# Pneumatic pick and place training cart

## Who needs it and why
- Technical colleges teach automation on a line of linked stations. This is the first one: it stocks blocks, releases them singly and carries each to a bin or to the next station.
- The colleges run and repair their own stations.

## Volume and price
- 150 a year, for indoor classrooms.
- Parts and assembly: at most €6,000 each.

## Work
- Blocks of 30 x 36 x 25 mm, up to 0.2 kg; at least seven in stock.
- One block every 8 s, set down with its middle at least 30 mm beyond the cart's right side.

## Size and neighbours
- Cart body at most 420 mm wide. Overall at most 1,050 mm long and 1,450 mm high. At most 65 kg.
- It must tie to the next cart, whose work surface is 853 mm above the floor, with an M5 T-slot 12.5 mm inside its side. Side fittings on that cart stand out 3 mm.
- Four signals each way are exchanged, with 9-pin D-sub sockets available.
- Supplies: 100 to 240 V by a standard C13 lead, at most 100 W; air at 6 bar by an 8 mm hose.

## Loads and safety
- 500 N down on the work surface; 100 N down at the end of anything that overhangs.
- No tipping under 100 N sideways at the work surface.
- No moving axis pushes harder than 150 N.
- Emergency stop: motion ends, the controller stays live, a carried block is not dropped, and a trapped hand can be freed by pushing.
- Electrical equipment to EN 60204-1.

## Teaching and upkeep
- Teachers can move units about the work surface without drilling.
- Learners see the controller and its wiring from the front.
- The controller and its wiring come out for bench work without a wire being undone.

**Design reasoning**

## What the brief fixes

x runs right from the cart's centreline, y to the rear from its front, z up from the floor.

- A block of 0.2 kg weighs 2 N, so force is easy. Reach past the side, safe stopping and a narrow cart are the hard points.
- Someone leaning gives 500 N on the work surface. Someone pulling gives 100 N at the tip of the beam.
- If something lies under the gripper, the lift presses on it with its full force, and the traverse guides take that.

## Layout choices

| Choice | Taken | Alternative, and why it loses |
|---|---|---|
| Cart body | Folded, welded 1.5 mm steel | A profile frame still needs panels to close its sides, and has many more joints to assemble |
| Work surface | Five slotted profiles, 75 x 25 | A steel plate must be drilled for each new arrangement |
| Traverse | Rodless cylinder, stroke 320 | A rod cylinder behind the carriage would reach at least 260 mm past the left side |
| Traverse guide | Two ground rods in wrapped bushes | Ball rails cost more, and this load does not need them |
| Traverse valve | 5/3, pressure centre | A 5/2 valve goes on pushing after an emergency stop |

Five profiles make the cart 375 mm wide. The body is 825 mm deep, with a sloping console in front. The controller panel stands inside the open front and leans back 18 degrees, so that a standing learner can read the controller.

## Work surface and overhangs

The profiles rest on cross rails 620 mm apart. With 500 N in the middle of one profile, the moment is 500 x 620 / 4 = 77,500 Nmm. Its second moment of area is about 52,000 mm⁴, which gives 19 MPa and 0.7 mm of sag.

The beam runs from x = -155 to 305 and stands on a column at x = 100. A pull of 100 N at its left end gives 100 x 255 = 25,500 Nmm at the joint. A 3 mm steel plate with eight M5 screws carries it at about 11 MPa.

A side arm for a parts bin ends 192.5 mm from the column's axis. A 6 mm strap ties it to the column from behind. The outer strap screws must hold about 420 N by friction in the column's slots.

## Three air axes

All three run at a set 4 bar and stop at their ends, so they need no motors, brakes or encoders.

| Axis | Stroke | Force available | Force needed |
|---|---|---|---|
| Traverse, bore 20 | 320 mm | π x 20² / 4 x 0.4 = 126 N | 1.5 x 0.3² / (2 x 0.01) = 7 N to start, plus friction |
| Lift, bore 16, rod 5 | 60 mm | 72 N up, 80 N down | 0.5 kg x 9.81 = 5 N, and 10 N in its friction collar |
| Feeder, bore 16 | 60 mm | 80 N | about 9 N under a full stack, at friction 0.3 |

The next common traverse bore, 25 mm, would push with 196 N and break the 150 N limit.

**Traverse guides.** The cup is 57 mm ahead of the traverse axis, and the rods are 52 mm apart. An 80 N jam puts 40 N up and 80 x 57 / 52 = 88 N sideways on each rod, 96 N together. A 12 mm rod bends 0.7 mm at mid-span; a 10 mm rod would bend 1.5 mm.

**Traverse ends.** A shock absorber brakes about 1.5 kg from 0.3 m/s over 9.5 mm. It takes 0.07 J of motion and 126 N x 9.5 mm = 1.2 J from the drive, against a rating of 3 J. Steel collars set the final stops.

**Gripper.** One 20 mm cup is rated at 11 N, over five times the block's weight. It seals on the block's plain top.

**Feeder.** The stack stands in an open magazine 224 mm high. From the track floor at 14 mm there is room for (224 - 14) / 25 = 8 whole blocks. The pusher moves the lowest block 58 mm into a nest under the cup. Its forked tail carries the stack meanwhile.

## What happens at an emergency stop

The button drops a contactor, which cuts only the solenoids' supply. The controller stays live.

- Feeder and lift valves spring to an exhaust centre, so neither starts a stroke.
- The traverse valve puts equal pressure on both equal piston faces. The net force is zero, and a hand can push the carriage away.
- The vacuum valve stays where it was, so the block stays held.

## Pieces, materials and processes

At 150 a year no piece repays a mould or die of its own.

| Pieces | Material | Process | What it asks of the shape |
|---|---|---|---|
| Cart shell, console, controller panel | DC01 | laser, bend, powder coat | inside bend radius of one thickness; bare pads at earth screws |
| Panel stands; joining plate, regulator hangers | S235; S355 | laser, with bends where needed | constant thickness |
| Coupler links, covers, cylinder feet | DC01 | laser, with bends where needed | constant thickness |
| Brackets, adapter, light plates | 5052-H32 | laser, with bends where needed | constant thickness |
| Top, column, beam, arm, posts, feeder base | 6063-T6 | sawn profile | one 25 mm slot pitch |
| End plates, carriage, lift, track, magazine frames | 6061-T6 | milled | bores that must line up cut in one set-up |
| Guide rods | hardened shaft steel | turned, ground | plain diameters |
| Rod extension, magazine rods | stainless 303 | turned | stock bar diameters |
| Pusher, friction collar; guide strip | acetal | milled; cut from sheet | round corners in the pusher's fork |
| Main switch housing | ABS V0 | printed | prints on its back without support |

Cylinders, valves, air units, controller, power supply, switches, castors and screw-down feet are bought. A college can replace them singly.

## Wires and tubes

Air enters at the rear and passes a lockable exhaust valve, a filter regulator and the valve manifold. Three tubes and two switch leads follow the carriage in a cable chain with a bend radius of 18 mm.

Mains runs in sheathed cable to the main switch, and on to a touch-proof plug at the controller panel. Shell, rear panel, console and controller panel each have an earth stud.

An 18-core cable links the controller panel to terminals on the work surface. A board under the console's top carries two D-sub sockets and screw plugs for the neighbouring stations.

## Building it and taking it apart

1. Weld and coat the shell; fit castors, screw-down feet and supply inlets.
2. Join the top profiles on the bench and screw them down from inside.
3. Wire the controller panel on the bench and slide it in from the front; close the rear.
4. Fit the console.
5. Erect column and beam; add traverse, feeder and lift.
6. Fit magazine, air units and terminals; run tubes and leads, then set switches, flow controls and the lift's friction collar.

For repair, six screws free the console shell and four free the controller panel. Three plugs and five clip-on contact holders then part its wiring.

## Check against the brief

| Target | Verdict |
|---|---|
| Seven blocks in stock | Met: room for eight; one practice block comes with the cart |
| Block size, 0.2 kg | Met: 0.3 mm play on each side; cup rated 11 N |
| 8 s a block | To be tested. Strokes take 4 x 0.4 + 2 x 0.4 + 2 x 1.07 = 4.5 s |
| 30 mm past the side | Met: 36.5 mm to the block's middle |
| Width, length, height | Met: 381 mm over the side bushings against 420, 916 against 1,050, 1,292 against 1,450; castors that trail outward reach 435 mm |
| 65 kg | Estimated at 63 kg; to be summed piece by piece, with cables and coating, before release, and weighed |
| Tie to the next cart | Reach met: links reach 50 to 62 mm, and 56 are needed; the thumb screw and M5 slot nut that each link needs in the next cart's slot aren't in the model yet and must be added; castors that trail toward each other must be turned first |
| Signals | Met: four inputs, four outputs |
| Supplies, 100 W | Met: C14 inlet, 8 mm union; 24 V x 1.5 A = 36 W of load |
| 500 N on the surface | Met: 19 MPa in the profile, which yields at 170; 107 MPa in the front rail with all of it at the surface's front edge, against 140 for DC01 |
| 100 N on overhangs | Plates and strap hold: 11 MPa in the joining plate, whose steel yields at 355; 19 MPa in the strap and at most 58 in the column's foot brackets, whose aluminium yields at 160. Screw slip to be tested |
| 100 N sideways | Met with the four feet down: 119 N by the estimated weight, to be tested. Missed while the cart is rolled: 87 N at most with the castors trailing inward |
| 150 N push | Met: 126 N at 4 bar. At 6 bar it would be 188 N, so the filter regulator is a type that cannot be set above 4 bar |
| Emergency stop | Met in the circuit; the friction collar holds the vented lift, with 10 N against 5 N; its grip and the traverse's stopping distance, estimated at 20 mm, to be tested. Not shown: how far a lift or feeder stroke under way runs on while it vents through its flow controls; to be worked out and tested |
| EN 60204-1 | Not shown. The neutral cores, white in the model, must be blue, and the earth cores green-and-yellow; whether the open panel of IP20 devices needs an IP22 enclosure must be settled; then bonding and insulation are to be tested |
| Rearranging | Met by slots every 25 mm. Screws from below would need drilled holes, so each post of the air units stands on two brackets, one behind it and one at its side, with its hole over the slot there |
| View, bench work | Met: open front, plugs; from close up a standing learner must stoop to see the upper row of devices under the console |
| €6,000 | Not costed: parts must be priced and assembly hours estimated before release. Served by tool-free sheet work, one profile series and plain bushes |

**Tipping.** With the castors trailing inward the wheels stand 120 mm from the centreline, so 63 x 9.81 x 120 / 853 = 87 N tips a cart standing alone on them, and a little less does with the carriage at its right end. Even a 420 mm cart would reach only about 99 N with the carriage there. I keep the five equal profiles, and the cart should be linked in use. Four screw-down feet, 170 mm from the centreline, steady it wherever it stands: (63 x 170 - 1.5 x 224) x 9.81 / 853 = 119 N with the carriage at its right end, 224 mm out. They sit in two channels under the floor, clear of the turning castors, and a spanner reaches them under the skirt. The sum rests on an estimated weight, so it must be tested. Rolled with its feet up the cart still tips at 87 N, so it must be pushed from front or rear. That doesn't meet the need, which stays open: the wheels must stand at least 144 mm from the centreline when they trail inward, or the buyer must say whether the 100 N also holds while the cart is rolled. That answer isn't in yet.

**Other weak spots.** The carriage has no guard, only a warning plate. Clear screens must keep hands out of its path and from under the gripper; their openings have to be worked out. The vented lift would sink under its own weight after a stop. A friction collar on one lift guide rod, set to 10 N by its clamp screw, holds its 5 N and still yields to a hand; how long it keeps that setting must be tested. A block falls if the air supply itself fails. A check valve in the vacuum line must hold it, for a time to be tested; letting go then takes a puff of air, whose valve, line and strength have to be worked out.

## Trapped hands and falling blocks

The model that follows has neither the clear screens nor the check valve with its puff of air. Until it has them, keeping hands out and holding a block when the air fails are both missed, and both hold up its release.

design.py (build123d, millimetres) builds the pieces and their assembly, and ends with product, the parts list, where each made piece names the folder of its shop programs. Its other words: bodies: what moves as one, the first standing still; joins: how the copies of a body hold; joints: a tree, each at 0 in the pose drawn; stops: copies that meet at the end of a range; followers: pushed along until they touch; cables: drawn only; order: each copy with the way it comes from, and how far; show: about six seconds of the product at work; slings: cloth or cord fast to two bodies; yearly: how many are made in a year; spec: the ratings, loads, sizes and flows of such a product; drives: what moves each axis; tools: tool points with their payload. Part 1 of 5:

FILE: design.py
"""Pneumatic pick-and-place feeding station on a training cart. x runs to the right, y to the rear, z up."""
import math
from functools import cache

from build123d import *


PX, PY, PZ, NX, NY, NZ = (1, 0, 0), (0, 1, 0), (0, 0, 1), (-1, 0, 0), (0, -1, 0), (0, 0, -1)
BOTH = (-1, 1)
CUT = Mode.SUBTRACT

# Threads and holes
PITCH = {3: 0.5, 4: 0.7, 5: 0.8, 10: 1}  # M10 is fine on cylinder noses and shock absorbers
CLEAR = {3: 3.4, 4: 4.5, 5: 5.5, 2.9: 3.2, 4.2: 4.6}
PILOT = {2.9: 2.3, 4.2: 3.3}  # for tapping screws
LOOSE = 6.6  # M5, where long pieces are lined up
COUNTERBORE = {3: 6, 4: 8, 5: 9.5}
COUNTERSINK = {3: 6.8, 4: 9.1}
G18, G18_PITCH, G18_DEEP = 9.73, 0.907, 7  # G1/8 ports, ISO 228
LEAD, DOWEL_LEAD = 0.5, 0.3  # lead-in of bores and shaft ends
CORNER_R = 1  # rounded edges of milled blocks
SQUEEZE, PLUG_GRIP = 0.35, 0.04  # of the cylinders' seals, and of plugs and pegs
LUG_T, TOOTHED_T, EARTH_NUT_H = 0.8, 0.5, 3.2  # earth lug, its toothed washers pressed flat, and its nuts
EARTH_PAD = 14  # masked from the powder round each earth screw, on the side of the nuts

# Cart
CART_W, CART_D, CART_H, SKIRT_Z = 375, 825, 750, 78  # the wheels swing under the skirt
SHEET = 1.5  # all bends have an inside radius of one thickness
POST_W, POST_D = 16, 22.5  # boxed posts at both ends of a side
OPENING = CART_W - 2 * POST_W
INSIDE = CART_W - 2 * SHEET
RIM_Z = SKIRT_Z + CART_H
FLOOR_Z, FLOOR_FLANGE = 130, 20
SHELF_Y, SHELF_Z, SHELF_LIP = 23, 305, 18
WELD_GAP, FIT_GAP = 0.2, 1  # on each side: of what is welded in, and of painted pieces that come out
GROMMET_Y, GROMMET_Z, GROMMET_HOLE, GROMMET_D, GROMMET_BORE, GROMMET_RIM = 109, 745, 64, 76, 54, 3
POST_SCREW_Y, POST_SCREW_Z = (SHEET + POST_D) / 2, (745, 811)  # the console's cheeks to the posts
RAIL_Y, RAIL_W, RAIL_H = (140, 760), 40, 25  # cross rails under the top
REAR_SCREW_X, REAR_SCREW_Z, REAR_TOP, REAR_EARTH_Z = 120, (102, 745), 755, 690
SERVICE_LOW, SERVICE_FLANGE = 735, 20  # service plate, above the rear panel
DRAIN_X, UNION_X, EARTH_X, INLET_X, SERVICE_Z = 12.5, 62.5, 100, 137.5, 778  # its drain, air union, earth screw and mains inlet
CLIP_Y = (270, 630)  # clips of drain tube, hose and mains cable under the top
INLET_CUT, UNION_D = (27.5, 32), 16  # cut-out of an IEC 60320 C14 inlet
CASTOR_X, CASTOR_Y = 150, (110, 735)
CASTOR_H, WHEEL_D, WHEEL_W, TRAIL, STEM_L = 100, 75, 25, 30, 25
CASTOR_TURN = (130, 82, 85, 85)  # where the four wheels trail
STEADY_X, STEADY_Y, STEADY_L = 170, (210, 635), 112  # screw-down feet, clear of the turning castors, and their length
CHANNEL_L, CHANNEL_W, CHANNEL_T = INSIDE - 2 * (SHEET + WELD_GAP), 60, 3  # castor channels
WELD_NUT_HOLE, WELD_NUT_COLLAR, WELD_NUT_H = 12.5, 1.15, 8  # DIN 929 M10

# Slotted profile, series 25 with slot 6
CELL, SLOT_W, SLOT_LIP, SLOT_WIDE, SLOT_DEEP, CORE_D = 25, 6.2, 1.8, 13, 7.5, 4.2
WIDE = 3 * CELL
TOP = RIM_Z + CELL  # the work surface
TOP_Y, TOP_L = 104, 740
TOP_X = [WIDE * i for i in range(-2, 3)]
STRIP_T, STRIP_H, STRIP_HOLE = 8, 27, LOOSE
CAP_T = 3
BRACKET_T, BRACKET_LEG, NARROW_W, BRACKET_SLIDE = 3, 25, 22, 4
COUPLER_X, COUPLER_Y, COUPLER_W, COUPLER_T, COUPLER_SLIDE = 150, (180, 752), 16, 2, 6
COUPLER_REACH = CART_W / 2 + 2 * GROMMET_RIM + CELL / 2 - COUPLER_X  # to the nearest slot of the next cart, with the grommets touching

# Console: v runs up its sloping face from the nose
NOSE_Y, NOSE_Z, FACE_L, FACE_TILT, CHIN_L, CONSOLE_REAR = -56.5, 763, 105, 30, 65, 45
BUTTON_V, BUTTON_HOLE = 52, 22.3  # IEC 60947-5-1 hole with its notch
START_X, STOP_X, SELECTOR_X, POWER_X, MUSHROOM_X, BREAKER_X = -139.5, -93, -46.5, 0, 74, 140
LEGEND_D, LEGEND_T = 80, 1
BREAKER_SCREWS, BREAKER_WINDOW = 55, (11, 26)
UPPER_SCREW, LOWER_SCREW, EARTH_SCREW, ROOF_SCREW = (161, 94), (132, 11), (118, 25), (161, 24)
TAB_W, SHELL_SLIDE = 12, 0.75  # tabs of the cheeks, and the slots that let the shell find them
LINK_Y, DSUB_X, POLE = 21, 120, 5.08  # connectors in the console's top
LINK_PLUGS = ((-54, 4, 34), (3.5, 7, 45), (68, 4, 34))  # x, poles, height above the board
BOARD_L, BOARD_W, BOARD_T, BOARD_Y, STANDOFF_L, STANDOFF_D = 292, 38, 1.6, 25, 8, 4.2  # link board
BOARD_HOLES = [(x, 0) for x in (-141, -96, -30, 40, 96, 141)]
HARNESS_X, HARNESS_Y, HARNESS_POLES = -62, 12, 10  # harness header under the board
HOUSING_Z, HOUSING_WALL, HOUSING_BACK, HOUSING_PLAY = (-73, -25), 2, 3, 0.2  # it shuts in the main switch's terminals
GLAND_V, GLAND_D, GLAND_H, EARTH_WAY = 20, 16, 23, (-8, -55)  # its two cable glands, and the earth cores' way out
GAP_COVER_Y, GAP_SCREW_X, GAP_SCREW_Y = (CONSOLE_REAR + FIT_GAP, RAIL_Y[0] - RAIL_W / 2 - FIT_GAP), (-125, 0, 125), 111  # between console and top
HOSE_X, BUSHING_HOLE, FIELD_AT, FIELD_D = 160, 12, (42, 72), 20  # its bushings, and the socket of the field cable

# PLC panel: v runs up its face, w stands out from it
PANEL_Y, PANEL_Z, PANEL_LEAN, PANEL_W, PANEL_L, PANEL_T = 52, 329, 18, 312, 445, 2
STAND_X, STAND_W, STAND_T, STAND_Y, STAND_TAB = 147, 32, 4, (21, 300), (300, 335)
FOOT_Y, FOOT_H, FOOT_BUSH_D = (38, 270), 10, 7
DUCT_W, DUCT_H, DUCT_SHORT, DUCT_PITCH = 32, 42, 170, 20
DUCT_V = (16, 220, 424)  # the three level ducts
DUCT_X = 140  # the two upright ducts
DIN_V, DIN_L, DIN_X, DIN_H = 305, 240, 12, 7.5  # EN 60715 rail 35 x 7.5
PLC_X, PLC_V, PLC_H, PLC_FRONT, CPU_W, MODULE_W = -75, 55, 147, 78, 35, 25
PLC_RAIL_X, PLC_RAIL_L, PLC_RAIL_T, PLC_HOOK_V = 16, 192, 3, 168
SUPPLY_X, STRIP_X, CONTACTOR_X, FUSE_X = -59, 5, 71, 112
TERMINALS, TERMINAL_PITCH = 12, 5.2
HANDLE_X, HANDLE_V, HANDLE_L = -134, 117, 100
PANEL_EARTH = (135, 368)
SPARE_HOLE = (86, 41)
MAINS_AT, MAINS_SCREWS = (-114, 372), 42  # the panel's mains connector

# Manipulator
COLUMN_X, BEAM_Y, COLUMN_L = 100, 667.5, 230
BEAM_X, BEAM_L = -155, 460
BEAM_Z = TOP + COLUMN_L + WIDE / 2
BEAM_FRONT, BEAM_REAR, BEAM_TOP = BEAM_Y - CELL / 2, BEAM_Y + CELL / 2, BEAM_Z + WIDE / 2
PLATE_T = 3  # joining plate, adapter and the other flat plates
JOINER_Z, JOINER_L = 1033, 156
JOINER_HOLES = [(s * CELL, z) for s in BOTH for z in (1043, 1068)] + [(s * 20, BEAM_Z - i * CELL) for i in (1, 0) for s in BOTH]
ARM_Z, ARM_L, ARM_PLATE_L, ARM_PLATE_H, ARM_SCREWS = 930.5, 155, 158, 38, (35, 125)
STRAP_H, STRAP_T, STRAP_SCREWS = 30, 6, (-CELL, 0, CELL, 55, 115)  # it ties the arm to the column from behind
WARNING_X, WARNING_L, WARNING_H, WARNING_T, WARNING_SCREWS = 234, 118, 59, 2, 80

# Traverse: a magnetically coupled rodless cylinder between two guide rods
TRAVERSE_STROKE, TRAVERSE_BORE, TUBE_D, STUB_D = 320, 20, 21.6, 14
SLIDE_Y, SLIDE_Z = BEAM_FRONT - 20, BEAM_Z + CELL / 2
END_T, END_FRONT, END_REAR, END_H, END_SINK = 15, -22, BEAM_FRONT - SLIDE_Y, 80, 7.5
END_X = (-143.5, 294.5)
SLIDE_L, SLIDE_X = END_X[1] - END_X[0] + END_T, sum(END_X) / 2
GUIDE_D, GUIDE_Z, ROD_PLAY, TUBE_HOLE = 12, 26, 0.04, 24
ABSORBER_AT, ABSORBER_L, ABSORBER_STROKE, ABSORBER_CAP = (-14.5, -29), 55, 10, 7
CARRIAGE_X, CARRIAGE_L, CARRIAGE_FRONT, CARRIAGE_REAR, CARRIAGE_H, COVER_T = -86, 62, -27, 19, 74, 2
SLIDER_D, SLIDER_SHOULDER, SLIDER_PLAY, SLIDER_FLOAT = 32, 4, 0.2, 0.8  # the magnet sleeve floats in the carriage
SLIDER_L = CARRIAGE_L - COVER_T - SLIDER_SHOULDER - SLIDER_PLAY
MAGNET_X = (-13.5, -4.5, 4.5, 13.5)  # ring magnets of piston and sleeve
POCKET_D, POCKET_DEEP = 11, 23.5  # room for the left absorber
COVER_SCREWS = [(y, s * 17) for y in (-20, 13) for s in BOTH]
FLAG_Y, FLAG_SEAT = -9, 6.1  # the magnet that the traverse switches see
SWITCH_RAIL_W, SWITCH_RAIL_H, SWITCH_RAIL_HOLE = 10, 8, 5
SWITCH_SLOT_W, SWITCH_SLOT_LIP, SWITCH_SLOT_WIDE, SWITCH_SLOT_DEEP = 3.2, 1.2, 5.7, 4.5  # its T-slot, for DIN 562 M3 nuts
SWITCH_LOBE = 7  # a reed closes with the magnet's pole this far short of its middle
BUSH_L, BUSH_WALL = 12, 1  # wrapped bushes, ISO 3547
CHAIN_Y, CHAIN_Z, CHAIN_W, CHAIN_H, CHAIN_R, CHAIN_PITCH = 698, 1157, 20, 15, 18, 14
CHAIN_START, CHAIN_BEND, CHAIN_SCREWS = 80, 108, (5, 16)
TROUGH_X, TROUGH_L, TROUGH_W, TROUGH_T = 70, 220, 37, 3

# Round cylinders of lift and feeder
STROKE, BORE, BARREL_D, COVER_W, PISTON_ROD_D = 60, 16, 17.3, 18.3, 5
FRONT_COVER, REAR_COVER, PISTON_L, NOSE_L, ROD_OUT, PORT_Z = 14, 10, 20, 8, 28, 6
CYLINDER_L = FRONT_COVER + PISTON_L + STROKE + REAR_COVER
BANJO_H, BANJO_REACH = 14, 19  # flow controls

# Lift
LIFT_W, LIFT_D, LIFT_H, LIFT_TOP, HEAD_T = 60, 26, 57, 1148, 13
LIFT_Y = SLIDE_Y + CARRIAGE_FRONT - PLATE_T - LIFT_D / 2
LIFT_DOWN = 8
LIFT_ROD_D, LIFT_ROD_X, LIFT_ROD_L, ROD_SEAT = 8, 23, 205, 2
LIFT_SCREW_X, LIFT_SCREW_Z, LIFT_SINK = 13, (1135, 1114), 5
DOWEL_Z, DOWEL_D, DOWEL_SEAT = sum(LIFT_SCREW_Z) / 2, 3, 3.05  # tight in the carriage, sliding in the lift
LIFT_BORE, HEAD_ROD_HOLE = 11, 9
NOSE_HOLE, NOSE_POCKET, NOSE_WEB = 10.2, 20, 4  # seat of the cylinder and its nut in the head
ADAPTER_TOP, ADAPTER_LEG_W, ADAPTER_LEG_Z = 1248, 22, 1174
CHAIN_LUG_Z = 1180
DRAG_W, DRAG_H, DRAG_X, DRAG_SINK = 6, 8, 31, 5  # friction collar: half its width, its height, its clamp screw, and how deep its other screw is sunk
TOOL_Z, TOOL_T, TOOL_FRONT, TOOL_REAR = 1010, 8, -21, 15
EXTENSION_D, EXTENSION_L = 8, 73
ROD_THREAD, EXTENSION_THREAD = (4, 10), (5, 12)  # size and depth: toward the tool plate, and for the piston rod
TOOL_R, ROD_SEAT_D, TOOL_SINK_D = 2, 8.5, 8.2
GRIPPER_W, GRIPPER_H, GRIPPER_FRONT, GRIPPER_REAR = 36, 18, -28, 14
CUP_Y, CUP_D, CUP_RECESS, CUP_ROOM = -14, 20, 7, 23  # one cup, sunk in the gripper block
GRIPPER_SCREWS = [(s * 12, 6) for s in BOTH]

# Feeder: its sizes along y count from the magazine's middle
PART_W, PART_L, PART_H, PART_R, PART_CHAMFER, PART_BORE, PART_PLAY = 30, 36, 25, 4, 0.8, 8, 0.3  # the workpiece
FEED_X, PUSHER_GAP = -96, 2
MAGAZINE_Y = LIFT_Y + CUP_Y - STROKE + PUSHER_GAP  # the nest lies under the cup at home
LEG_L, LEG_Y = 57, (-120, 55)
BASE_Y, BASE_L, BED_W, BED_T = -161, 247, 72, 6
BED_Z = TOP + LEG_L + CELL + BED_T
TRACK_Y, TRACK_FLOOR, TRACK_H, WALL_T = (-40, 82), 14, 18, 5
LANE = PART_W / 2 + PART_PLAY
TRACK_SCREW_Y, WALL_SCREW_Y, WALL_SCREW_Z = (-30, 38), 15, 7
FEED_AXIS, FEED_SHOULDER = 20, -51
FOOT_W, FOOT_T, FOOT_SCREW = 38, 2.5, (14.5, 9)
PUSHER_W, PUSHER_L, PUSHER_HEAD, TAIL_T, FORK_W, FORK_L, FORK_R = 28, 52, 15, 7.5, 12, 22, 4.5
FRAME_LEFT, FRAME_L, FRAME_T, FRAME_Z, FRAME_SCREW_Y = -26, 56, 12, (40, 212), 23
MAGAZINE_ROD_D, PIN_D, PIN_L = 6, 4, 8
MOUTH = 3  # lead-in of the magazine
MAGAZINE_RODS = [(-18.4, s * 10) for s in BOTH] + [(-6, s * 21.4) for s in BOTH]
MAGAZINE_GAP = FRAME_Z[1] - FRAME_Z[0] - FRAME_T
GUIDE_STRIP_W, GUIDE_STRIP_T, GUIDE_STRIP_Y, GUIDE_STRIP_SCREWS = 13, 6, -21.5, (30, 130)
SENSOR_Y, SENSOR_Z, SENSOR_GAP, SENSOR_PLATE_W, SENSOR_SCREW_Y = 9, 50, 1, 30, 8  # magazine sensor, beside the block's bore and above the base's slot
HOME = FEED_X - CARRIAGE_X

# Air and wiring on the top
POST_X, POST_Y, POST_L = 125, (130, 455), 152
HANGER_OFFSET, HANGER_Z, HANGER_T, HANGER_H, HANGER_SCREWS, NECK_D = (14, 30), 977, 3, 28, (12, 22.5), 30
FILTER_AT = (POST_X - HANGER_OFFSET[0], POST_Y[0] - CELL / 2 - HANGER_OFFSET[1])
PORT_DROP = 28  # from a regulator's neck to its ports
FILTER_W, REGULATOR_W, LOCKOUT_X = 44, 50, 60
MANIFOLD_AT, MANIFOLD_W, MANIFOLD_L, MANIFOLD_H = (87, 337), 64, 94, 22
MANIFOLD_SCREWS = ((75, 298), (100, 376))
STATIONS, STATION_PORTS = (-24, -8, 8, 24), (6, 16)  # feeder, lift, traverse and vacuum valve
EJECTOR_PLATE, EJECTOR_PLATE_SCREWS = ((28, 137.5), (898, 954)), (910, 942)
EJECTOR_AT, EJECTOR_SCREWS = (60, 916), ((-5, 6), (8, -6))
TOP_DUCT_AT, TOP_DUCT_L, TOP_DUCT_W, TOP_DUCT_H = (-85, 126), 210, 42, 38
TOP_DUCT_SCREWS, TOP_DUCT_NECK = (-150, -25), 3
TOP_DIN_AT, TOP_DIN_L, TOP_DIN_SCREWS = (-83, 215), 190, (-150, 0)
GROUP_X, GROUP_WAYS, GROUP_PITCH = (-146, -83, -20), 8, 5
TIERS = ((45, 52), (33, 67), (21, 81))  # reach from the rail's middle and height of each deck


def at(point, z=PZ, x=None):
    """A place with its z axis along z, and its x axis along x."""
    return Location(Plane(point, x_dir=x or (PY if abs(z[0]) > 0.9 else PX), z_dir=z))


def facing(way, *points):
    """Places on a face that looks along way."""
    return Locations(*[at(p, way) for p in points])


def slab(x, y, z, mode=Mode.ADD):
    """A box between two values on each axis; one value stands for plus and minus."""
    spans = [v if isinstance(v, (tuple, list)) else (-v, v) for v in (x, y, z)]
    with Locations(tuple((a + b) / 2 for a, b in spans)):
        Box(*(abs(b - a) for a, b in spans), mode=mode)


def drum(d, z0, z1, mode=Mode.ADD):
    with Locations((0, 0, (z0 + z1) / 2)):
        Cylinder(d / 2, abs(z1 - z0), mode=mode)


def bore(d, depth, lead=0):
    """A hole down from the face, with a 90 degree lead-in or countersink."""
    drum(d, -depth, 0, CUT)
    if lead:
        with Locations((0, 0, -lead / 2)):
            Cone(d / 2, d / 2 + lead, lead, mode=CUT)


def tapped(d, depth):
    """A blind thread and the drilled hole under it."""
    bore(d, depth)
    bore(d - PITCH[d], depth + 2 * PITCH[d])


def sunk(d, depth):
    bore(CLEAR[d], depth, (COUNTERSINK[d] - CLEAR[d]) / 2)


def outline(points):
    return Face(Wire.make_polygon([(u, v, 0) for u, v in points]))


def prism(plane, face, span, mode=Mode.ADD):
    """Extrudes a face, or the polygon through points, between two offsets of a plane."""
    low, high = span if isinstance(span, (tuple, list)) else (-span, span)
    face = face if isinstance(face, Face) else outline(face)
    extrude(plane.offset(low) * face, high - low, dir=plane.z_dir, mode=mode)


def rounded(x, y, r):
    """A rectangle with round corners, between two values on each axis."""
    (x0, x1), (y0, y1) = (v if isinstance(v, (tuple, list)) else (-v, v) for v in (x, y))
    face = outline([(x0, y0), (x1, y0), (x1, y1), (x0, y1)])
    return face.fillet_2d(r, face.vertices())


def hexagon(flats, z0, z1, mode=Mode.ADD):
    r = flats / math.sqrt(3)
    prism(Plane.XY, [(r * math.cos(i * math.pi / 3), r * math.sin(i * math.pi / 3)) for i in range(6)], (z0, z1), mode)


def turned(*profile, mode=Mode.ADD):
    """Revolves a half section of (radius, z) about z."""
    revolve(Plane.XZ * outline(profile), Axis.Z, mode=mode)


def folded(plane, line, t, span):
    """Sheet of thickness t to the left of a line, bent at its corners with an inside radius of t."""
    line = [Vector(*p) for p in line]
    ways = [(b - a).normalized() for a, b in zip(line, line[1:])]
    left = [Vector(-w.Y, w.X) for w in ways]
    other = [p + (m + n) * (t / (1 + m.dot(n))) for p, m, n in zip(line, left[:1] + left, left + left[-1:])]
    face = outline([(p.X, p.Y) for p in line + other[::-1]])
    for p, q, a, b in zip(line[1:], other[1:], ways, ways[1:]):
        outer, inner = (p, q) if a.cross(b).Z > 0 else (q, p)
        for corner, r in ((outer, 2 * t), (inner, t)):
            face = face.fillet_2d(r, [face.vertices().sort_by_distance(corner)[0]])
    prism(plane, face, span)


def spot(place, *point):
    """A point of a placed piece, in the product."""
    return tuple((place * Pos(*point)).position)


CONSOLE = Pos(0, NOSE_Y, NOSE_Z)
SLOPE = Rot(90 - FACE_TILT, 0, 0)
FACE = CONSOLE * SLOPE
ROOF_Y, ROOF_H = spot(SLOPE, 0, FACE_L, 0)[1:]
BOARD = Pos(0, BOARD_Y, NOSE_Z + ROOF_H - STANDOFF_L - BOARD_T)
PANEL = Pos(0, PANEL_Y, PANEL_Z) * Rot(90 - PANEL_LEAN, 0, 0)
STAND_Z = SHELF_Z + FOOT_H
CARRIAGE = Pos(CARRIAGE_X, SLIDE_Y, SLIDE_Z)
LIFT = Pos(CARRIAGE_X, LIFT_Y, LIFT_TOP)
TOOL = Pos(CARRIAGE_X, LIFT_Y, TOOL_Z)
FEEDER = Pos(FEED_X, MAGAZINE_Y, BED_Z)


# ---------------------------------------------------------------- Cart

def make_side_panel():
    """The right side; turned half round it is the left one. Origin: the middle of its lower outer edge."""
    end, bend = CART_D / 2, 2 * SHEET
    with BuildPart() as side:
        folded(Plane.XY, [(-POST_W, -end), (0, -end), (0, end), (-POST_W, end)], SHEET, (0, CART_H - bend))
        folded(Plane.XZ, [(0, CART_H - POST_W), (0, CART_H), (-POST_W, CART_H)], SHEET, end - bend)
        with facing(PX, *[(0, s * (end - GROMMET_Y), GROMMET_Z - SKIRT_Z) for s in BOTH]):
            bore(GROMMET_HOLE, SHEET)
    return side.part


def make_post_channel():  # a post is too narrow to fold from the side in one piece
    """It boxes a side's end flange in. Origin: the foot of its web, whose face looks along -x."""
    half, leg = (POST_D - SHEET) / 2, POST_W - 2 * SHEET
    with BuildPart() as channel:
        folded(Plane.XY, [(leg, half), (0, half), (0, -half), (leg, -half)], SHEET, (0, CART_H - 2 * SHEET))
        with facing(NX, *[(0, 0, z - SKIRT_Z) for z in POST_SCREW_Z]):
            bore(PILOT[4.2], SHEET)
    return channel.part


def make_floor_pan():
    end, lip, half = CART_D / 2, FLOOR_Z - SKIRT_Z, INSIDE / 2
    with BuildPart() as pan:
        folded(Plane.YZ, [(end - SHEET, -lip), (end - SHEET, 0), (-end, 0), (-end, -lip)], SHEET, OPENING / 2 - WELD_GAP)
        folded(Plane.XZ, [(half, -FLOOR_FLANGE), (half, 0), (-half, 0), (-half, -FLOOR_FLANGE)], SHEET, end - POST_D - 1)
        with facing(PY, *[(s * REAR_SCREW_X, end - SHEET, REAR_SCREW_Z[0] - FLOOR_Z) for s in BOTH]):
            bore(PILOT[4.2], SHEET)
    return pan.part


def make_shelf():
    end, half, bend = CART_D / 2 - SHELF_Y, INSIDE / 2, 2 * SHEET
    with BuildPart() as shelf:
        folded(Plane.YZ, [(end, -SHELF_LIP), (end, 0), (-end, 0), (-end, -SHELF_LIP)], SHEET, half - bend)
        folded(Plane.XZ, [(half, -SHELF_LIP), (half, 0), (-half, 0), (-half, -SHELF_LIP)], SHEET, end - bend)
        with Locations(*[(s * STAND_X, y - CART_D / 2) for s in BOTH for y in FOOT_Y]):
            bore(CLEAR[5], SHEET)
    return shelf.part


def make_top_rail():
    """Its web lies flush between the sides' top flanges; its legs run on under them to the skins."""
    half = RAIL_W / 2
    with BuildPart() as rail:
        folded(Plane.YZ, [(half, -RAIL_H), (half, 0), (-half, 0), (-half, -RAIL_H)], SHEET, OPENING / 2 - WELD_GAP)
        for s in BOTH:
            slab(INSIDE / 2, (s * half, s * (half - SHEET)), (-RAIL_H, -6 * SHEET))
        with Locations(*[(x, 0) for x in TOP_X]):
            bore(LOOSE, SHEET)
    return rail.part


def floor_channel(nut_x):
    """Its ends are welded to the floor pan's flanges, so that the sides bear straight on it."""
    half, high = CHANNEL_W / 2, FLOOR_Z - SHEET - CASTOR_H
    with BuildPart() as channel:
        folded(Plane.YZ, [(-half, high), (-half, 0), (half, 0), (half, high)], CHANNEL_T, CHANNEL_L / 2)
        chamfer(channel.edges().filter_by(Axis.Y).group_by(Axis.Z)[-1], 2 * SHEET)  # clear of the pan's bends
        with facing(NZ, *[(s * nut_x, 0, 0) for s in BOTH]):
            bore(WELD_NUT_HOLE, CHANNEL_T)
    return channel.part


def make_castor_channel():
    return floor_channel(CASTOR_X)


def make_foot_channel():
    return floor_channel(STEADY_X)


def make_service_plate():
    """Welded between the rear posts, it takes the supplies and the rear panel's upper screws. Origin: the middle of its upper rear edge."""
    low, z = SERVICE_LOW - RIM_Z, SERVICE_Z - RIM_Z
    with BuildPart() as plate:
        folded(Plane.YZ, [(-SERVICE_FLANGE, low), (0, low), (0, 0), (-SERVICE_FLANGE, 0)], SHEET, OPENING / 2)
        with facing(PY, (DRAIN_X, 0, z), (UNION_X, 0, z)):
            bore(UNION_D + 0.3, SHEET)
        with facing(PY, (EARTH_X, 0, z)):
            bore(CLEAR[4], SHEET)
        with facing(PY, *[(s * REAR_SCREW_X, 0, REAR_SCREW_Z[1] - RIM_Z) for s in BOTH]):
            bore(PILOT[4.2], SHEET)
        prism(Plane.XZ, Pos(INLET_X, z) * rounded(INLET_CUT[0] / 2, INLET_CUT[1] / 2, 1.5), (0, SHEET), CUT)
    return plate.part


def make_rear_panel():
    """It laps over floor pan and service plate, and is screwed on from outside; its flanges only stiffen it."""
    half, bend = OPENING / 2 - FIT_GAP, 2 * SHEET
    with BuildPart() as panel:
        folded(Plane.XY, [(half, -POST_D), (half, 0), (-half, 0), (-half, -POST_D)], SHEET, (FLOOR_Z - SKIRT_Z + bend, SERVICE_LOW - SKIRT_Z - bend))
        slab(half - bend - SHEET, (-SHEET, 0), (0, REAR_TOP - SKIRT_Z))
        with facing(PY, *[(s * REAR_SCREW_X, 0, z - SKIRT_Z) for s in BOTH for z in REAR_SCREW_Z]):
            bore(CLEAR[5], SHEET)
        with facing(PY, (EARTH_X, 0, REAR_EARTH_Z - SKIRT_Z)):
            bore(CLEAR[4], SHEET)
    return panel.part


BUSHING_AT = (FILTER_AT, (HOSE_X, FILTER_AT[1]))  # drain tube and hose


def make_gap_cover():
    """It roofs the electrical bay between console and work surface, and shuts the console's back. Its top lies on z = 0."""
    front, rear = GAP_COVER_Y
    with BuildPart() as cover:
        folded(Plane.YZ, [(front, CELL), (front, -SHEET), (rear, -SHEET)], SHEET, OPENING / 2 - FIT_GAP)
        with Locations(*[(x, GAP_SCREW_Y) for x in GAP_SCREW_X]):
            bore(CLEAR[5], SHEET)
        with Locations(*BUSHING_AT):
            bore(BUSHING_HOLE, SHEET)
        with Locations(FIELD_AT):
            bore(FIELD_D + 0.3, SHEET)
    return cover.part


# ---------------------------------------------------------------- Profiles and their brackets

@cache
def profile_section(cells):
    """A row of 25 mm cells: a T-slot in each outer side, a core hole in each cell and a hollow between cells."""
    half, floor = CELL / 2, CELL / 2 - SLOT_DEEP
    slot = [(SLOT_W / 2, half + 1), (SLOT_W / 2, half - SLOT_LIP), (SLOT_WIDE / 2, half - SLOT_LIP), (SLOT_WIDE / 2, SLOT_WIDE / 2 + 2), (floor - 2, floor)]
    hollow = [(2, half - 2), (2, half - 4), (SLOT_DEEP, floor - 2)]
    slot = outline(slot + [(-u, v) for u, v in slot[::-1]])
    hollow = hollow + [(u, -v) for u, v in hollow[::-1]]
    hollow = outline(hollow + [(-u, v) for u, v in hollow[::-1]])
    middles = [CELL * (i - (cells - 1) / 2) for i in range(cells)]
    with BuildSketch() as section:
        RectangleRounded(cells * CELL, CELL, 1.5)
        for x, turn in [(x, turn) for x in middles for turn in (0, 180)] + [(middles[0], 90), (middles[-1], -90)]:
            add(Pos(x, 0) * Rot(0, 0, turn) * slot, mode=CUT)
        for x in middles[1:]:
            add(Pos(x - half, 0) * hollow, mode=CUT)
        with Locations(*[(x, 0) for x in middles]):
            Circle(CORE_D / 2, mode=CUT)
    return section.face()


END_THREAD = 14  # depth of the M5 threads in core holes


def profile(cells, length, threads=(), cross=()):
    """Along z from 0. threads: the cores that are tapped at the near end; cross: (x, z) of holes through it."""
    with BuildPart() as bar:
        prism(Plane.XY, profile_section(cells), (0, length))
        for x in threads:
            with facing(NZ, (x, 0, 0)):
                bore(5, END_THREAD)
        for x, z in cross:
            with facing(PY, (x, CELL / 2, z)):
                bore(CLEAR[5], CELL)
    return bar.part


BASE_HOLES = [(s * CELL, y - BASE_Y) for s in BOTH for y in LEG_Y]


def make_top_profile():
    return profile(3, TOP_L, threads=[0])


def make_column():
    return profile(3, COLUMN_L)


def make_beam():
    return profile(3, BEAM_L)


def make_side_arm():
    return profile(1, ARM_L)


def make_post():
    return profile(1, POST_L)


def make_feeder_base():
    return profile(3, BASE_L, cross=BASE_HOLES)


def make_feeder_leg():
    return profile(3, LEG_L, threads=[-CELL, CELL])


def make_front_strip():
    with BuildPart() as strip:
        slab(CART_W / 2, (-STRIP_T, 0), (-CELL / 2, STRIP_H - CELL / 2))
        with facing(NY, *[(x, -STRIP_T, 0) for x in TOP_X]):
            bore(STRIP_HOLE, STRIP_T)
    return strip.part


BRACKET_HOLE = CELL / 2  # from the corner to the screws, so that a foot also meets the slot beside a post


def bracket(width, holes, slide):
    """Its corner lies on x; the foot points to -y and the upright to +z."""
    with BuildPart() as angle:
        folded(Plane.YZ, [(-BRACKET_LEG, 0), (0, 0), (0, BRACKET_LEG)], BRACKET_T, width / 2)
        fillet([e for e in angle.edges() if abs(e.length - BRACKET_T) < 0.01], 2)
        with facing(PY, *[(x, 0, BRACKET_HOLE) for x in holes]):
            bore(CLEAR[5], BRACKET_T)
        with BuildSketch():
            with Locations(*[(x, -BRACKET_HOLE) for x in holes]):
                SlotOverall(CLEAR[5] + 2 * slide, CLEAR[5]) if slide else Circle(CLEAR[5] / 2)
        extrude(amount=BRACKET_T, mode=CUT)
    return angle.part


def make_wide_bracket():
    return bracket(WIDE, (-CELL, 0, CELL), BRACKET_SLIDE + 0.5)


def make_narrow_bracket():
    return bracket(NARROW_W, (0,), 0)


def flat_plate(x, y, t, holes, r=2):
    """A plate on z = 0; holes: (x, y, diameter)."""
    with BuildPart() as plate:
        prism(Plane.XY, rounded(x, y, r), (0, t))
        for u, v, d in holes:
            with Locations((u, v, t)):
                bore(d, t)
    return plate.part


def make_joining_plate():
    return flat_plate(WIDE / 2, (0, JOINER_L), PLATE_T, [(x, z - JOINER_Z, CLEAR[5]) for x, z in JOINER_HOLES])


def make_arm_strap():
    """Origin: behind the middle of the column."""
    return flat_plate((STRAP_SCREWS[0] - 10, STRAP_SCREWS[-1] + 10), STRAP_H / 2, STRAP_T, [(x, 0, CLEAR[5]) for x in STRAP_SCREWS], r=3)


def make_arm_plate():
    """A parts bin can be hung on its upper edge."""
    return flat_plate((0, ARM_PLATE_L), ARM_PLATE_H / 2, PLATE_T, [(x, 0, CLEAR[5]) for x in ARM_SCREWS])


def make_coupler_link():
    """It is parked along the cart. Swung out, its slot takes a thumb screw in the nearest slot of the next cart."""
    end = COUPLER_W / 2
    with BuildPart() as link:
        prism(Plane.XY, rounded((-end, COUPLER_REACH + COUPLER_SLIDE + end), end, 5), (0, COUPLER_T))
        drum(CLEAR[5], 0, COUPLER_T, CUT)
        with BuildSketch():
            with Locations((COUPLER_REACH, 0)):
                SlotCenterToCenter(2 * COUPLER_SLIDE, CLEAR[5])
        extrude(amount=COUPLER_T, mode=CUT)
    return link.part


def make_warning_plate():
    foot = CELL - 1
    with BuildPart() as plate:
        folded(Plane.YZ, [(0, WARNING_H), (0, 0), (foot, 0)], WARNING_T, WARNING_L / 2)
        fillet(plate.edges().filter_by(Axis.Y).group_by(Axis.Z)[-1], 2)
        with facing(NZ, *[(s * WARNING_SCREWS / 2, foot - CELL / 2, 0) for s in BOTH]):
            bore(CLEAR[5], WARNING_T)
        with facing(NY, (-31, 0, 11), (-4, 0, 11)):
            bore(3, WARNING_T)  # for a cable tie
    return plate.part


def make_chain_trough():
    """Origin: the left end of its upper corner."""
    drop = CHAIN_Z - CHAIN_H / 2 - BEAM_Z
    with BuildPart() as trough:
        folded(Plane.YZ, [(TROUGH_W, 0), (0, 0), (0, -drop - 10)], TROUGH_T, (0, TROUGH_L))
        with facing(NY, *[(COLUMN_X + x - TROUGH_X, 0, -drop) for x, _ in JOINER_HOLES[-2:]]):
            bore(CLEAR[5], TROUGH_T)
        with Locations(*[(CHAIN_START + x - TROUGH_X, CHAIN_Y + CHAIN_W / 2 + 5 - BEAM_REAR - PLATE_T) for x in CHAIN_SCREWS]):
            bore(3, TROUGH_T)
    return trough.part


def make_regulator_hanger():
    """A fork under the regulator's ring nut. Origin: the regulator's axis."""
    (x, y), side = HANGER_OFFSET, NECK_D / 2 + 8
    with BuildPart() as hanger:
        folded(Plane.YZ, [(0, 0), (y, 0), (y, HANGER_H)], HANGER_T, (x - CELL / 2, x + CELL / 2))
        prism(Plane.XY, rounded((-side, x + CELL / 2), (-12, side), 3), (0, HANGER_T))
        prism(Plane.XY, rounded(NECK_D / 2 + 0.2, (-40, NECK_D / 2 + 0.2), NECK_D / 2), (0, HANGER_T), CUT)
        with facing(PY, *[(x, y, z) for z in HANGER_SCREWS]):
            bore(CLEAR[5], HANGER_T)
    return hanger.part


def make_ejector_plate():
    """Origin: the middle of the ejector."""
    (x, z), (wide, high) = EJECTOR_AT, EJECTOR_PLATE
    holes = [(POST_X - x, v - z, CLEAR[5]) for v in EJECTOR_PLATE_SCREWS] + [(u, v, 3) for u, v in EJECTOR_SCREWS]
    return flat_plate([u - x for u in wide], [v - z for v in high], PLATE_T, holes)


# ---------------------------------------------------------------- Console

def make_console_shell():
    """Top, face and chin in one sheet, which comes off the cheeks by six screws from outside. Origin: the middle of the nose."""
    with BuildPart() as shell:
        folded(Plane.YZ, [(CONSOLE_REAR - NOSE_Y, ROOF_H), (ROOF_Y, ROOF_H), (0, 0), spot(SLOPE, 0, 0, -CHIN_L)[1:]], SHEET, OPENING / 2 - FIT_GAP)
        with Locations(SLOPE):
            with Locations(*[(x, BUTTON_V) for x in (START_X, STOP_X, SELECTOR_X, POWER_X, MUSHROOM_X)]):
                bore(BUTTON_HOLE, SHEET)
                slab(1.6, (0, 24.1 - BUTTON_HOLE / 2), (-SHEET, 0), CUT)
            with Locations((BREAKER_X, BUTTON_V)):
                slab(BREAKER_WINDOW[0] / 2, BREAKER_WINDOW[1] / 2, (-SHEET, 0), CUT)
                with GridLocations(0, BREAKER_SCREWS, 1, 2):
                    bore(CLEAR[3], SHEET)
            with Locations(EARTH_SCREW):
                bore(CLEAR[4], SHEET)
        with Locations((0, -NOSE_Y, ROOF_H)):
            with Locations(*[(x, BOARD_Y + y) for x, y in BOARD_HOLES]):
                bore(STANDOFF_D, SHEET)  # clinch standoffs
        for place, (x, v), d in ((SLOPE, UPPER_SCREW, 3.6), (SLOPE, LOWER_SCREW, 5), (Pos(0, -NOSE_Y, ROOF_H), ROOF_SCREW, 3.6)):
            with BuildSketch(Plane(place)):
                with Locations((-x, v), (x, v)):
                    SlotCenterToCenter(2 * SHELL_SLIDE, d)
            extrude(amount=-SHEET, mode=CUT)
        for x, half, deep in [(x, poles * POLE / 2 + 1.5, 5) for x, poles, _ in LINK_PLUGS] + [(s * DSUB_X, 16, 5.5) for s in BOTH]:
            prism(Plane.XY, Pos(x, LINK_Y - NOSE_Y) * rounded(half, deep, 1), (ROOF_H - SHEET, ROOF_H), CUT)
    return shell.part


def cheek():
    """The console's right end wall, screwed flat to its post, with three tabs inside the shell. Origin: the nose, at the outer face."""
    rear, roof, edge, relief = CONSOLE_REAR - NOSE_Y, ROOF_H - SHEET, SHEET + WELD_GAP, 3 * SHEET
    chin, nose = spot(SLOPE, 0, edge, -CHIN_L)[1:], spot(SLOPE, 0, edge, -edge)[1:]
    brow = spot(SLOPE, 0, FACE_L - edge * math.tan(math.radians(45 - FACE_TILT / 2)), -edge)[1:]
    tabs = [(SLOPE * Pos(0, LOWER_SCREW[1], -SHEET), LOWER_SCREW[0], 4.2), (SLOPE * Pos(0, UPPER_SCREW[1], -SHEET), UPPER_SCREW[0], 2.9),
            (Pos(0, ROOF_SCREW[1] - NOSE_Y, roof), ROOF_SCREW[0], 2.9)]
    with BuildPart() as wall:
        prism(Plane.YZ, [nose, chin, (rear, chin[1]), (rear, brow[1]), brow], (-SHEET, 0))
        for (place, x, screw), ends in zip(tabs, ((-12, 0), (0, 6), (0, 0))):
            with Locations(place):
                slab((-SHEET, 0), (ends[0] - TAB_W / 2 - SHEET, ends[1] + TAB_W / 2 + SHEET), (-relief, 0), CUT)
        for place, x, screw in tabs:
            hole = x - OPENING / 2
            folded(Plane(place * Location(Plane.XZ)), [(0, -2 * relief), (0, 0), (hole - 7, 0)], SHEET, TAB_W / 2)
            with Locations(place * Pos(hole, 0)):
                bore(PILOT[screw], SHEET)
        with facing(PX, *[(0, POST_SCREW_Y - NOSE_Y, z - NOSE_Z) for z in POST_SCREW_Z]):
            bore(CLEAR[5], SHEET)
    return wall.part


def make_right_cheek():
    return cheek()


def make_left_cheek():
    with BuildPart() as wall:
        add(mirror(cheek(), Plane.YZ, mode=Mode.PRIVATE))
    return wall.part


def make_switch_housing():
    """It slides over the back of the main switch, and one screw holds it there. Its long walls keep the glands' nuts from turning."""
    (back, front), wide, high = HOUSING_Z, BREAKER_W / 2 + HOUSING_PLAY, BREAKER_L / 2 + HOUSING_PLAY
    with BuildPart() as housing:
        prism(Plane.XY, rounded(wide + HOUSING_WALL, high + HOUSING_WALL, HOUSING_WALL), HOUSING_Z)
        slab(wide, high, (back + HOUSING_BACK, front), CUT)
        chamfer(housing.faces().sort_by(Axis.Z)[-1].inner_wires()[0].edges(), LEAD)
        drum(9, back, -BREAKER_DEEP)
        drum(CLEAR[3], back, front, CUT)
        with facing(NZ, *[(0, s * GLAND_V, back) for s in BOTH]):
            bore(GLAND_D + 0.4, HOUSING_BACK)
        with facing(NX, (-wide - HOUSING_WALL, *EARTH_WAY)):
            bore(5, HOUSING_WALL)
    return housing.part


def pole_row(poles):
    return [POLE * (i - (poles - 1) / 2) for i in range(poles)]


DSUB_PINS = [(2.77 * i, 1.42) for i in range(-2, 3)] + [(2.77 * (i + 0.5), -1.42) for i in range(-2, 2)]  # IEC 60807-3, 9 ways
DSUB_POSTS, BOARD_R = 25, 2


def make_link_board():
    row = LINK_Y - BOARD_Y
    with BuildPart() as board:
        prism(Plane.XY, rounded(BOARD_L / 2, BOARD_W / 2, BOARD_R), (0, BOARD_T))
        with Locations((0, 0, BOARD_T)):
            with Locations(*BOARD_HOLES, *[(s * DSUB_X + t * DSUB_POSTS / 2, row) for s in BOTH for t in BOTH]):
                bore(3.2, BOARD_T)
            with Locations(*[(x + u, row) for x, poles, _ in LINK_PLUGS for u in pole_row(poles)], *[(HARNESS_X + u, HARNESS_Y) for u in pole_row(HARNESS_POLES)]):
                bore(1.4, BOARD_T)
            with Locations(*[(s * DSUB_X + u, row + v) for s in BOTH for u, v in DSUB_PINS]):
                bore(1, BOARD_T)
    return board.part


# ---------------------------------------------------------------- PLC panel

UPRIGHT_DUCTS = ((DUCT_X, (DUCT_V[0] + DUCT_V[1]) / 2), (-DUCT_X, (DUCT_V[1] + DUCT_V[2]) / 2))
LEVEL_SCREW, UPRIGHT_SCREW = 110, 60  # from a duct's middle
DUCT_SCREWS = [(s * LEVEL_SCREW, v) for v in DUCT_V for s in BOTH] + [(x, v + s * UPRIGHT_SCREW) for x, v in UPRIGHT_DUCTS for s in BOTH]
DIN_SCREWS = [(DIN_X + s * (DIN_L / 2 - 8), DIN_V) for s in BOTH]
PLC_RAIL_SCREWS = [(PLC_RAIL_X + s * (PLC_RAIL_L / 2 - 12), 131) for s in BOTH]
CONNECTOR_SCREWS = [(MAINS_AT[0], MAINS_AT[1] + s * MAINS_SCREWS / 2) for s in BOTH]


def make_plc_panel():
    lean = math.radians(PANEL_LEAN)
    heel, flange = (STAND_Z + STAND_T - PANEL_Z) / math.cos(lean), 25
    with BuildPart() as panel:
        folded(Plane.YZ, [(PANEL_L, -15), (PANEL_L, 0), (heel, 0), (heel + flange * math.sin(lean), -flange * math.cos(lean))], PANEL_T, PANEL_W / 2)
        with Locations(*DUCT_SCREWS, *DIN_SCREWS, *PLC_RAIL_SCREWS, *CONNECTOR_SCREWS):
            bore(PILOT[4.2], PANEL_T)
        with Locations(PANEL_EARTH, SPARE_HOLE, *[(HANDLE_X, HANDLE_V + s * HANDLE_L / 2) for s in BOTH]):
            bore(CLEAR[4], PANEL_T)
    return panel.part


def make_panel_stand():
    """A foot and a rear strut in one strap. Origin: the underside of its toe."""
    toe = Pos(0, -STAND_Y[0], -STAND_Z)
    tab = [spot(toe * PANEL, 0, v, -PANEL_T - STAND_T)[1:] for v in STAND_TAB]
    with BuildPart() as stand:
        folded(Plane.YZ, [(0, 0), (STAND_Y[1] - STAND_Y[0], 0), *tab], STAND_T, STAND_W / 2)
        fillet(stand.edges().filter_by(Axis.Z).group_by(Axis.Y)[0], 3)
        with facing(NZ, *[(0, y - STAND_Y[0], 0) for y in FOOT_Y]):
            bore(4, STAND_T)
    return stand.part


# ---------------------------------------------------------------- Traverse

SWITCH_RAIL_Y = END_FRONT + SWITCH_RAIL_W / 2
SWITCH_X = [FEED_X - SLIDE_X - SWITCH_LOBE, FEED_X - SLIDE_X + TRAVERSE_STROKE + SWITCH_LOBE]


def make_end_plate():
    """Origin: on the cylinder's axis, in the middle of its thickness."""
    with BuildPart() as plate:
        prism(Plane.YZ, rounded((END_FRONT, END_REAR), END_H / 2, CORNER_R), END_T / 2)
        for s in BOTH:
            for z, d in ((0, STUB_D), (GUIDE_Z, GUIDE_D), (-GUIDE_Z, GUIDE_D)):
                with facing((s, 0, 0), (s * END_T / 2, 0, z)):
                    bore(d, END_T, LEAD)
        with facing(PX, (END_T / 2, *ABSORBER_AT)):
            bore(10, END_T)
        with facing(NY, *[(0, END_FRONT, s * CELL / 2) for s in BOTH]):
            bore(CLEAR[5], END_REAR - END_FRONT)
            bore(COUNTERBORE[5], END_SINK)
        with facing(PY, *[(0, END_REAR, z) for z in (-GUIDE_Z, 0, GUIDE_Z)]):
            bore(5, END_REAR)  # set screws
        with Locations((0, SWITCH_RAIL_Y, END_H / 2)):
            tapped(4, 10)
    return plate.part


def shaft(d, length):
    r = d / 2
    turned((0, 0), (r - LEAD, 0), (r, LEAD), (r, length - LEAD), (r - LEAD, length), (0, length))


def make_traverse_guide_rod():
    with BuildPart() as rod:
        shaft(GUIDE_D - ROD_PLAY, SLIDE_L)
    return rod.part


def make_carriage():
    """Origin: on the cylinder's axis, midway between its left face and the outside of its cover."""
    left, right = -CARRIAGE_L / 2, CARRIAGE_L / 2 - COVER_T
    with BuildPart() as carriage:
        prism(Plane.XZ, rounded((left, right), CARRIAGE_H / 2, CORNER_R), (-CARRIAGE_REAR, -CARRIAGE_FRONT))
        with facing(PX, (right, 0, 0)):
            bore(SLIDER_D, right - left - SLIDER_SHOULDER, LEAD)
            bore(TUBE_HOLE, right - left)
        for way, x in ((PX, right), (NX, left)):
            with facing(way, *[(x, 0, s * GUIDE_Z) for s in BOTH]):
                bore(GUIDE_D + 2 * BUSH_WALL, right - left, LEAD)
        with facing(PX, *[(right, y, z) for y, z in COVER_SCREWS]):
            tapped(3, 7)
        with facing(NX, (left, *ABSORBER_AT)):
            bore(POCKET_D, POCKET_DEEP)
        with facing(NY, *[(s * LIFT_SCREW_X, CARRIAGE_FRONT, z - SLIDE_Z) for s in BOTH for z in LIFT_SCREW_Z]):
            tapped(4, 7.2)
        with facing(NY, *[(s * LIFT_SCREW_X, CARRIAGE_FRONT, DOWEL_Z - SLIDE_Z) for s in BOTH]):
            bore(DOWEL_D, 5, DOWEL_LEAD)
        with Locations((0, FLAG_Y, CARRIAGE_H / 2)):
            bore(FLAG_SEAT, 3)
    return carriage.part


def make_carriage_cover():
    """It keeps the magnet sleeve in, and takes the blow of the right absorber."""
    holes = [(0, 0, TUBE_HOLE)] + [(0, s * GUIDE_Z, GUIDE_D + 1) for s in BOTH] + [(y, z, CLEAR[3]) for y, z in COVER_SCREWS]
    return flat_plate((CARRIAGE_FRONT + 1, CARRIAGE_REAR), CARRIAGE_H / 2 - 1, COVER_T, holes)


def switch_rail_section():
    """Across and up from its middle; the T-slot opens to the rear."""
    wide, high = SWITCH_RAIL_W / 2, SWITCH_RAIL_H / 2
    half = [(-wide, high), (wide, high), (wide, SWITCH_SLOT_W / 2), (wide - SWITCH_SLOT_LIP, SWITCH_SLOT_W / 2),
            (wide - SWITCH_SLOT_LIP, SWITCH_SLOT_WIDE / 2), (wide - SWITCH_SLOT_DEEP, SWITCH_SLOT_WIDE / 2)]
    return [(y, -z) for y, z in half] + half[::-1]


def make_switch_rail():
    """The end switches slide anywhere along it."""
    with BuildPart() as rail:
        prism(Plane.YZ, Pos(0, SWITCH_RAIL_H / 2) * outline(switch_rail_section()), SLIDE_L / 2)
        with Locations(*[(x - SLIDE_X, 0, SWITCH_RAIL_H) for x in END_X]):
            bore(SWITCH_RAIL_HOLE, SWITCH_RAIL_H)
    return rail.part


# ---------------------------------------------------------------- Lift

def make_lift_adapter():
    """It lies between carriage and lift, and reaches over the beam to the cable chain. Origin: the carriage's."""
    front, rear, top, half = CARRIAGE_FRONT - PLATE_T, CHAIN_Y - CHAIN_W / 2 - SLIDE_Y, ADAPTER_TOP - SLIDE_Z, CARRIAGE_L / 2
    with BuildPart() as adapter:
        folded(Plane.YZ, [(rear, ADAPTER_LEG_Z - SLIDE_Z), (rear, top), (front, top), (front, LIFT_TOP - LIFT_H - SLIDE_Z)], PLATE_T, half)
        slab((ADAPTER_LEG_W - half, half), (rear - 3 * PLATE_T, rear), (0, top), CUT)
        for z, d in [(z, CLEAR[4]) for z in LIFT_SCREW_Z] + [(DOWEL_Z, 3.6)]:
            with facing(NY, *[(s * LIFT_SCREW_X, front, z - SLIDE_Z) for s in BOTH]):
                bore(d, PLATE_T)
        with facing(PY, *[(x - half, rear, CHAIN_LUG_Z - SLIDE_Z) for x in CHAIN_SCREWS]):
            bore(3, PLATE_T)
    return adapter.part


def make_lift_block():
    """Origin: the middle of its top."""
    with BuildPart() as block:
        prism(Plane.XZ, rounded(LIFT_W / 2, (-LIFT_H, 0), CORNER_R), LIFT_D / 2)
        bore(LIFT_BORE, LIFT_H)
        for way, z in ((PZ, 0), (NZ, -LIFT_H)):
            with facing(way, *[(s * LIFT_ROD_X, 0, z) for s in BOTH]):
                bore(LIFT_ROD_D + 2 * BUSH_WALL, LIFT_H, LEAD)
        with GridLocations(2 * LIFT_SCREW_X, 0, 2, 1):
            tapped(3, 7.5)
        with facing(NZ, (LIFT_SCREW_X, 0, -LIFT_H)):
            tapped(3, 7)  # for the friction collar
        with facing(NY, *[(s * LIFT_SCREW_X, -LIFT_D / 2, z - LIFT_TOP) for s in BOTH for z in LIFT_SCREW_Z]):
            bore(CLEAR[4], LIFT_D)
            bore(COUNTERBORE[4], LIFT_SINK)
        with facing(PY, *[(s * LIFT_SCREW_X, LIFT_D / 2, DOWEL_Z - LIFT_TOP) for s in BOTH]):
            bore(DOWEL_SEAT, 6, DOWEL_LEAD)
    return block.part


HEAD_SINK = 3

def make_lift_head():
    """A nut clamps the cylinder's nose in it, with the port turned to the front. It closes the bores of the bushes."""
    with BuildPart() as head:
        prism(Plane.XY, rounded(LIFT_W / 2, LIFT_D / 2 - 0.5, CORNER_R), (0, HEAD_T))
        with Locations((0, 0, HEAD_T)):
            bore(NOSE_HOLE, HEAD_T)
            with GridLocations(2 * LIFT_ROD_X, 0, 2, 1):
                bore(HEAD_ROD_HOLE, HEAD_T)
            with GridLocations(2 * LIFT_SCREW_X, 0, 2, 1):
                bore(CLEAR[3], HEAD_T)
                bore(COUNTERBORE[3], HEAD_SINK)
        with facing(NZ, (0, 0, 0)):
            bore(NOSE_POCKET, HEAD_T - NOSE_WEB)
    return head.part


def make_lift_guide_rod():
    with BuildPart() as rod:
        shaft(LIFT_ROD_D - ROD_PLAY, LIFT_ROD_L)
        with facing(NZ, (0, 0, 0)):
            tapped(*ROD_THREAD)
    return rod.part


def make_rod_extension():
    with BuildPart() as rod:
        shaft(EXTENSION_D, EXTENSION_L)
        with facing(NZ, (0, 0, 0)):
            tapped(*ROD_THREAD)
        with Locations((0, 0, EXTENSION_L)):
            tapped(*EXTENSION_THREAD)
    return rod.part


def make_friction_collar():
    """Its clamp screw sets how hard it drags on the right guide rod, so that the vented lift stays up. Origin: under the lift's axis, on its top."""
    with BuildPart() as collar:
        prism(Plane.XY, rounded((LIFT_SCREW_X - 5, DRAG_X + 4), DRAG_W, CORNER_R), (-DRAG_H, 0))
        slab((LIFT_ROD_X, DRAG_X + 5), 0.5, (-DRAG_H, 0), CUT)
        with Locations((LIFT_ROD_X, 0)):
            bore(LIFT_ROD_D, DRAG_H)
        with facing(NY, (DRAG_X, -DRAG_W, -DRAG_H / 2)):
            bore(CLEAR[3], 2 * DRAG_W)
        with facing(NZ, (LIFT_SCREW_X, 0, -DRAG_H)):
            bore(CLEAR[3], DRAG_H)
            bore(COUNTERBORE[3], DRAG_SINK)
    return collar.part


TOOL_SINK = 2.5


def make_tool_plate():
    with BuildPart() as plate:
        prism(Plane.XY, rounded(LIFT_W / 2, (TOOL_FRONT, TOOL_REAR), TOOL_R), (0, TOOL_T))
        with Locations((0, 0, TOOL_T)):
            with GridLocations(2 * LIFT_ROD_X, 0, 2, 1):
                bore(ROD_SEAT_D, ROD_SEAT)  # the rods find their place before their screws are tightened
            with Locations((0, CUP_Y)):
                bore(5, TOOL_T)
            with Locations(*GRIPPER_SCREWS):
                bore(4, TOOL_T)
        with facing(NZ, *[(x, 0, 0) for x in (-LIFT_ROD_X, 0, LIFT_ROD_X)]):
            bore(CLEAR[4], TOOL_T)
            bore(TOOL_SINK_D, TOOL_SINK)
    return plate.part


GRIPPER_SINK, SEAL_D, SEAL_DEEP = 5, 9, 1.15


def make_gripper_block():
    """Origin: under the lift's axis, on its top."""
    with BuildPart() as block:
        prism(Plane.XY, rounded(GRIPPER_W / 2, (GRIPPER_FRONT, GRIPPER_REAR), TOOL_R), (-GRIPPER_H, 0))
        with Locations((0, CUP_Y)):
            bore(SEAL_D, SEAL_DEEP)  # seat of the O-ring
            bore(5, GRIPPER_H)
        with facing(NZ, (0, CUP_Y, -GRIPPER_H)):
            bore(CUP_ROOM, CUP_RECESS)
        with facing(NZ, *[(x, y, -GRIPPER_H) for x, y in GRIPPER_SCREWS]):
            bore(CLEAR[4], GRIPPER_H)
            bore(COUNTERBORE[4], GRIPPER_SINK)
    return block.part


# ---------------------------------------------------------------- Feeder

CYLINDER_FEET = ((FEED_SHOULDER, -1), (FEED_SHOULDER - CYLINDER_L, 1))  # where each stands, and the way that its foot points
FOOT_SCREWS = [(s * FOOT_SCREW[0], y + way * FOOT_SCREW[1]) for y, way in CYLINDER_FEET for s in BOTH]
BED_THREADS = FOOT_SCREWS + [(0, y) for y in TRACK_SCREW_Y]
NEST_END, LANE_R, TRACK_SINK = STROKE - PUSHER_GAP + PART_L / 2 + PART_PLAY, 3.5, 4.5
WALL_HOLES = [(s * WALL_SCREW_Y, WALL_SCREW_Z) for s in BOTH] + [(s * FRAME_SCREW_Y, z + FRAME_T / 2) for z in FRAME_Z for s in BOTH]
WALL_SUNK = [(GUIDE_STRIP_Y, FRAME_Z[0] + FRAME_T + z) for z in GUIDE_STRIP_SCREWS]


def make_feeder_bed():
    holes = [(x, z + BASE_Y, CLEAR[5]) for x, z in BASE_HOLES] + [(x, y, 4) for x, y in BED_THREADS]
    return flat_plate(BED_W / 2, (BASE_Y, BASE_Y + BASE_L), BED_T, holes, r=3)


def make_cylinder_foot():
    """Origin: under the cylinder's shoulder; the foot points to -y."""
    with BuildPart() as foot:
        folded(Plane.YZ, [(-FOOT_SCREW[1] - 7, 0), (FOOT_T, 0), (FOOT_T, FEED_AXIS + 9.5)], FOOT_T, FOOT_W / 2)
        fillet(foot.edges().filter_by(Axis.Y).group_by(Axis.Z)[-1], 10)
        with facing(PY, (0, FOOT_T, FEED_AXIS)):
            bore(10.3, FOOT_T)
        with facing(NZ, *[(s * FOOT_SCREW[0], -FOOT_SCREW[1], 0) for s in BOTH]):
            bore(CLEAR[4], FOOT_T)
    return foot.part
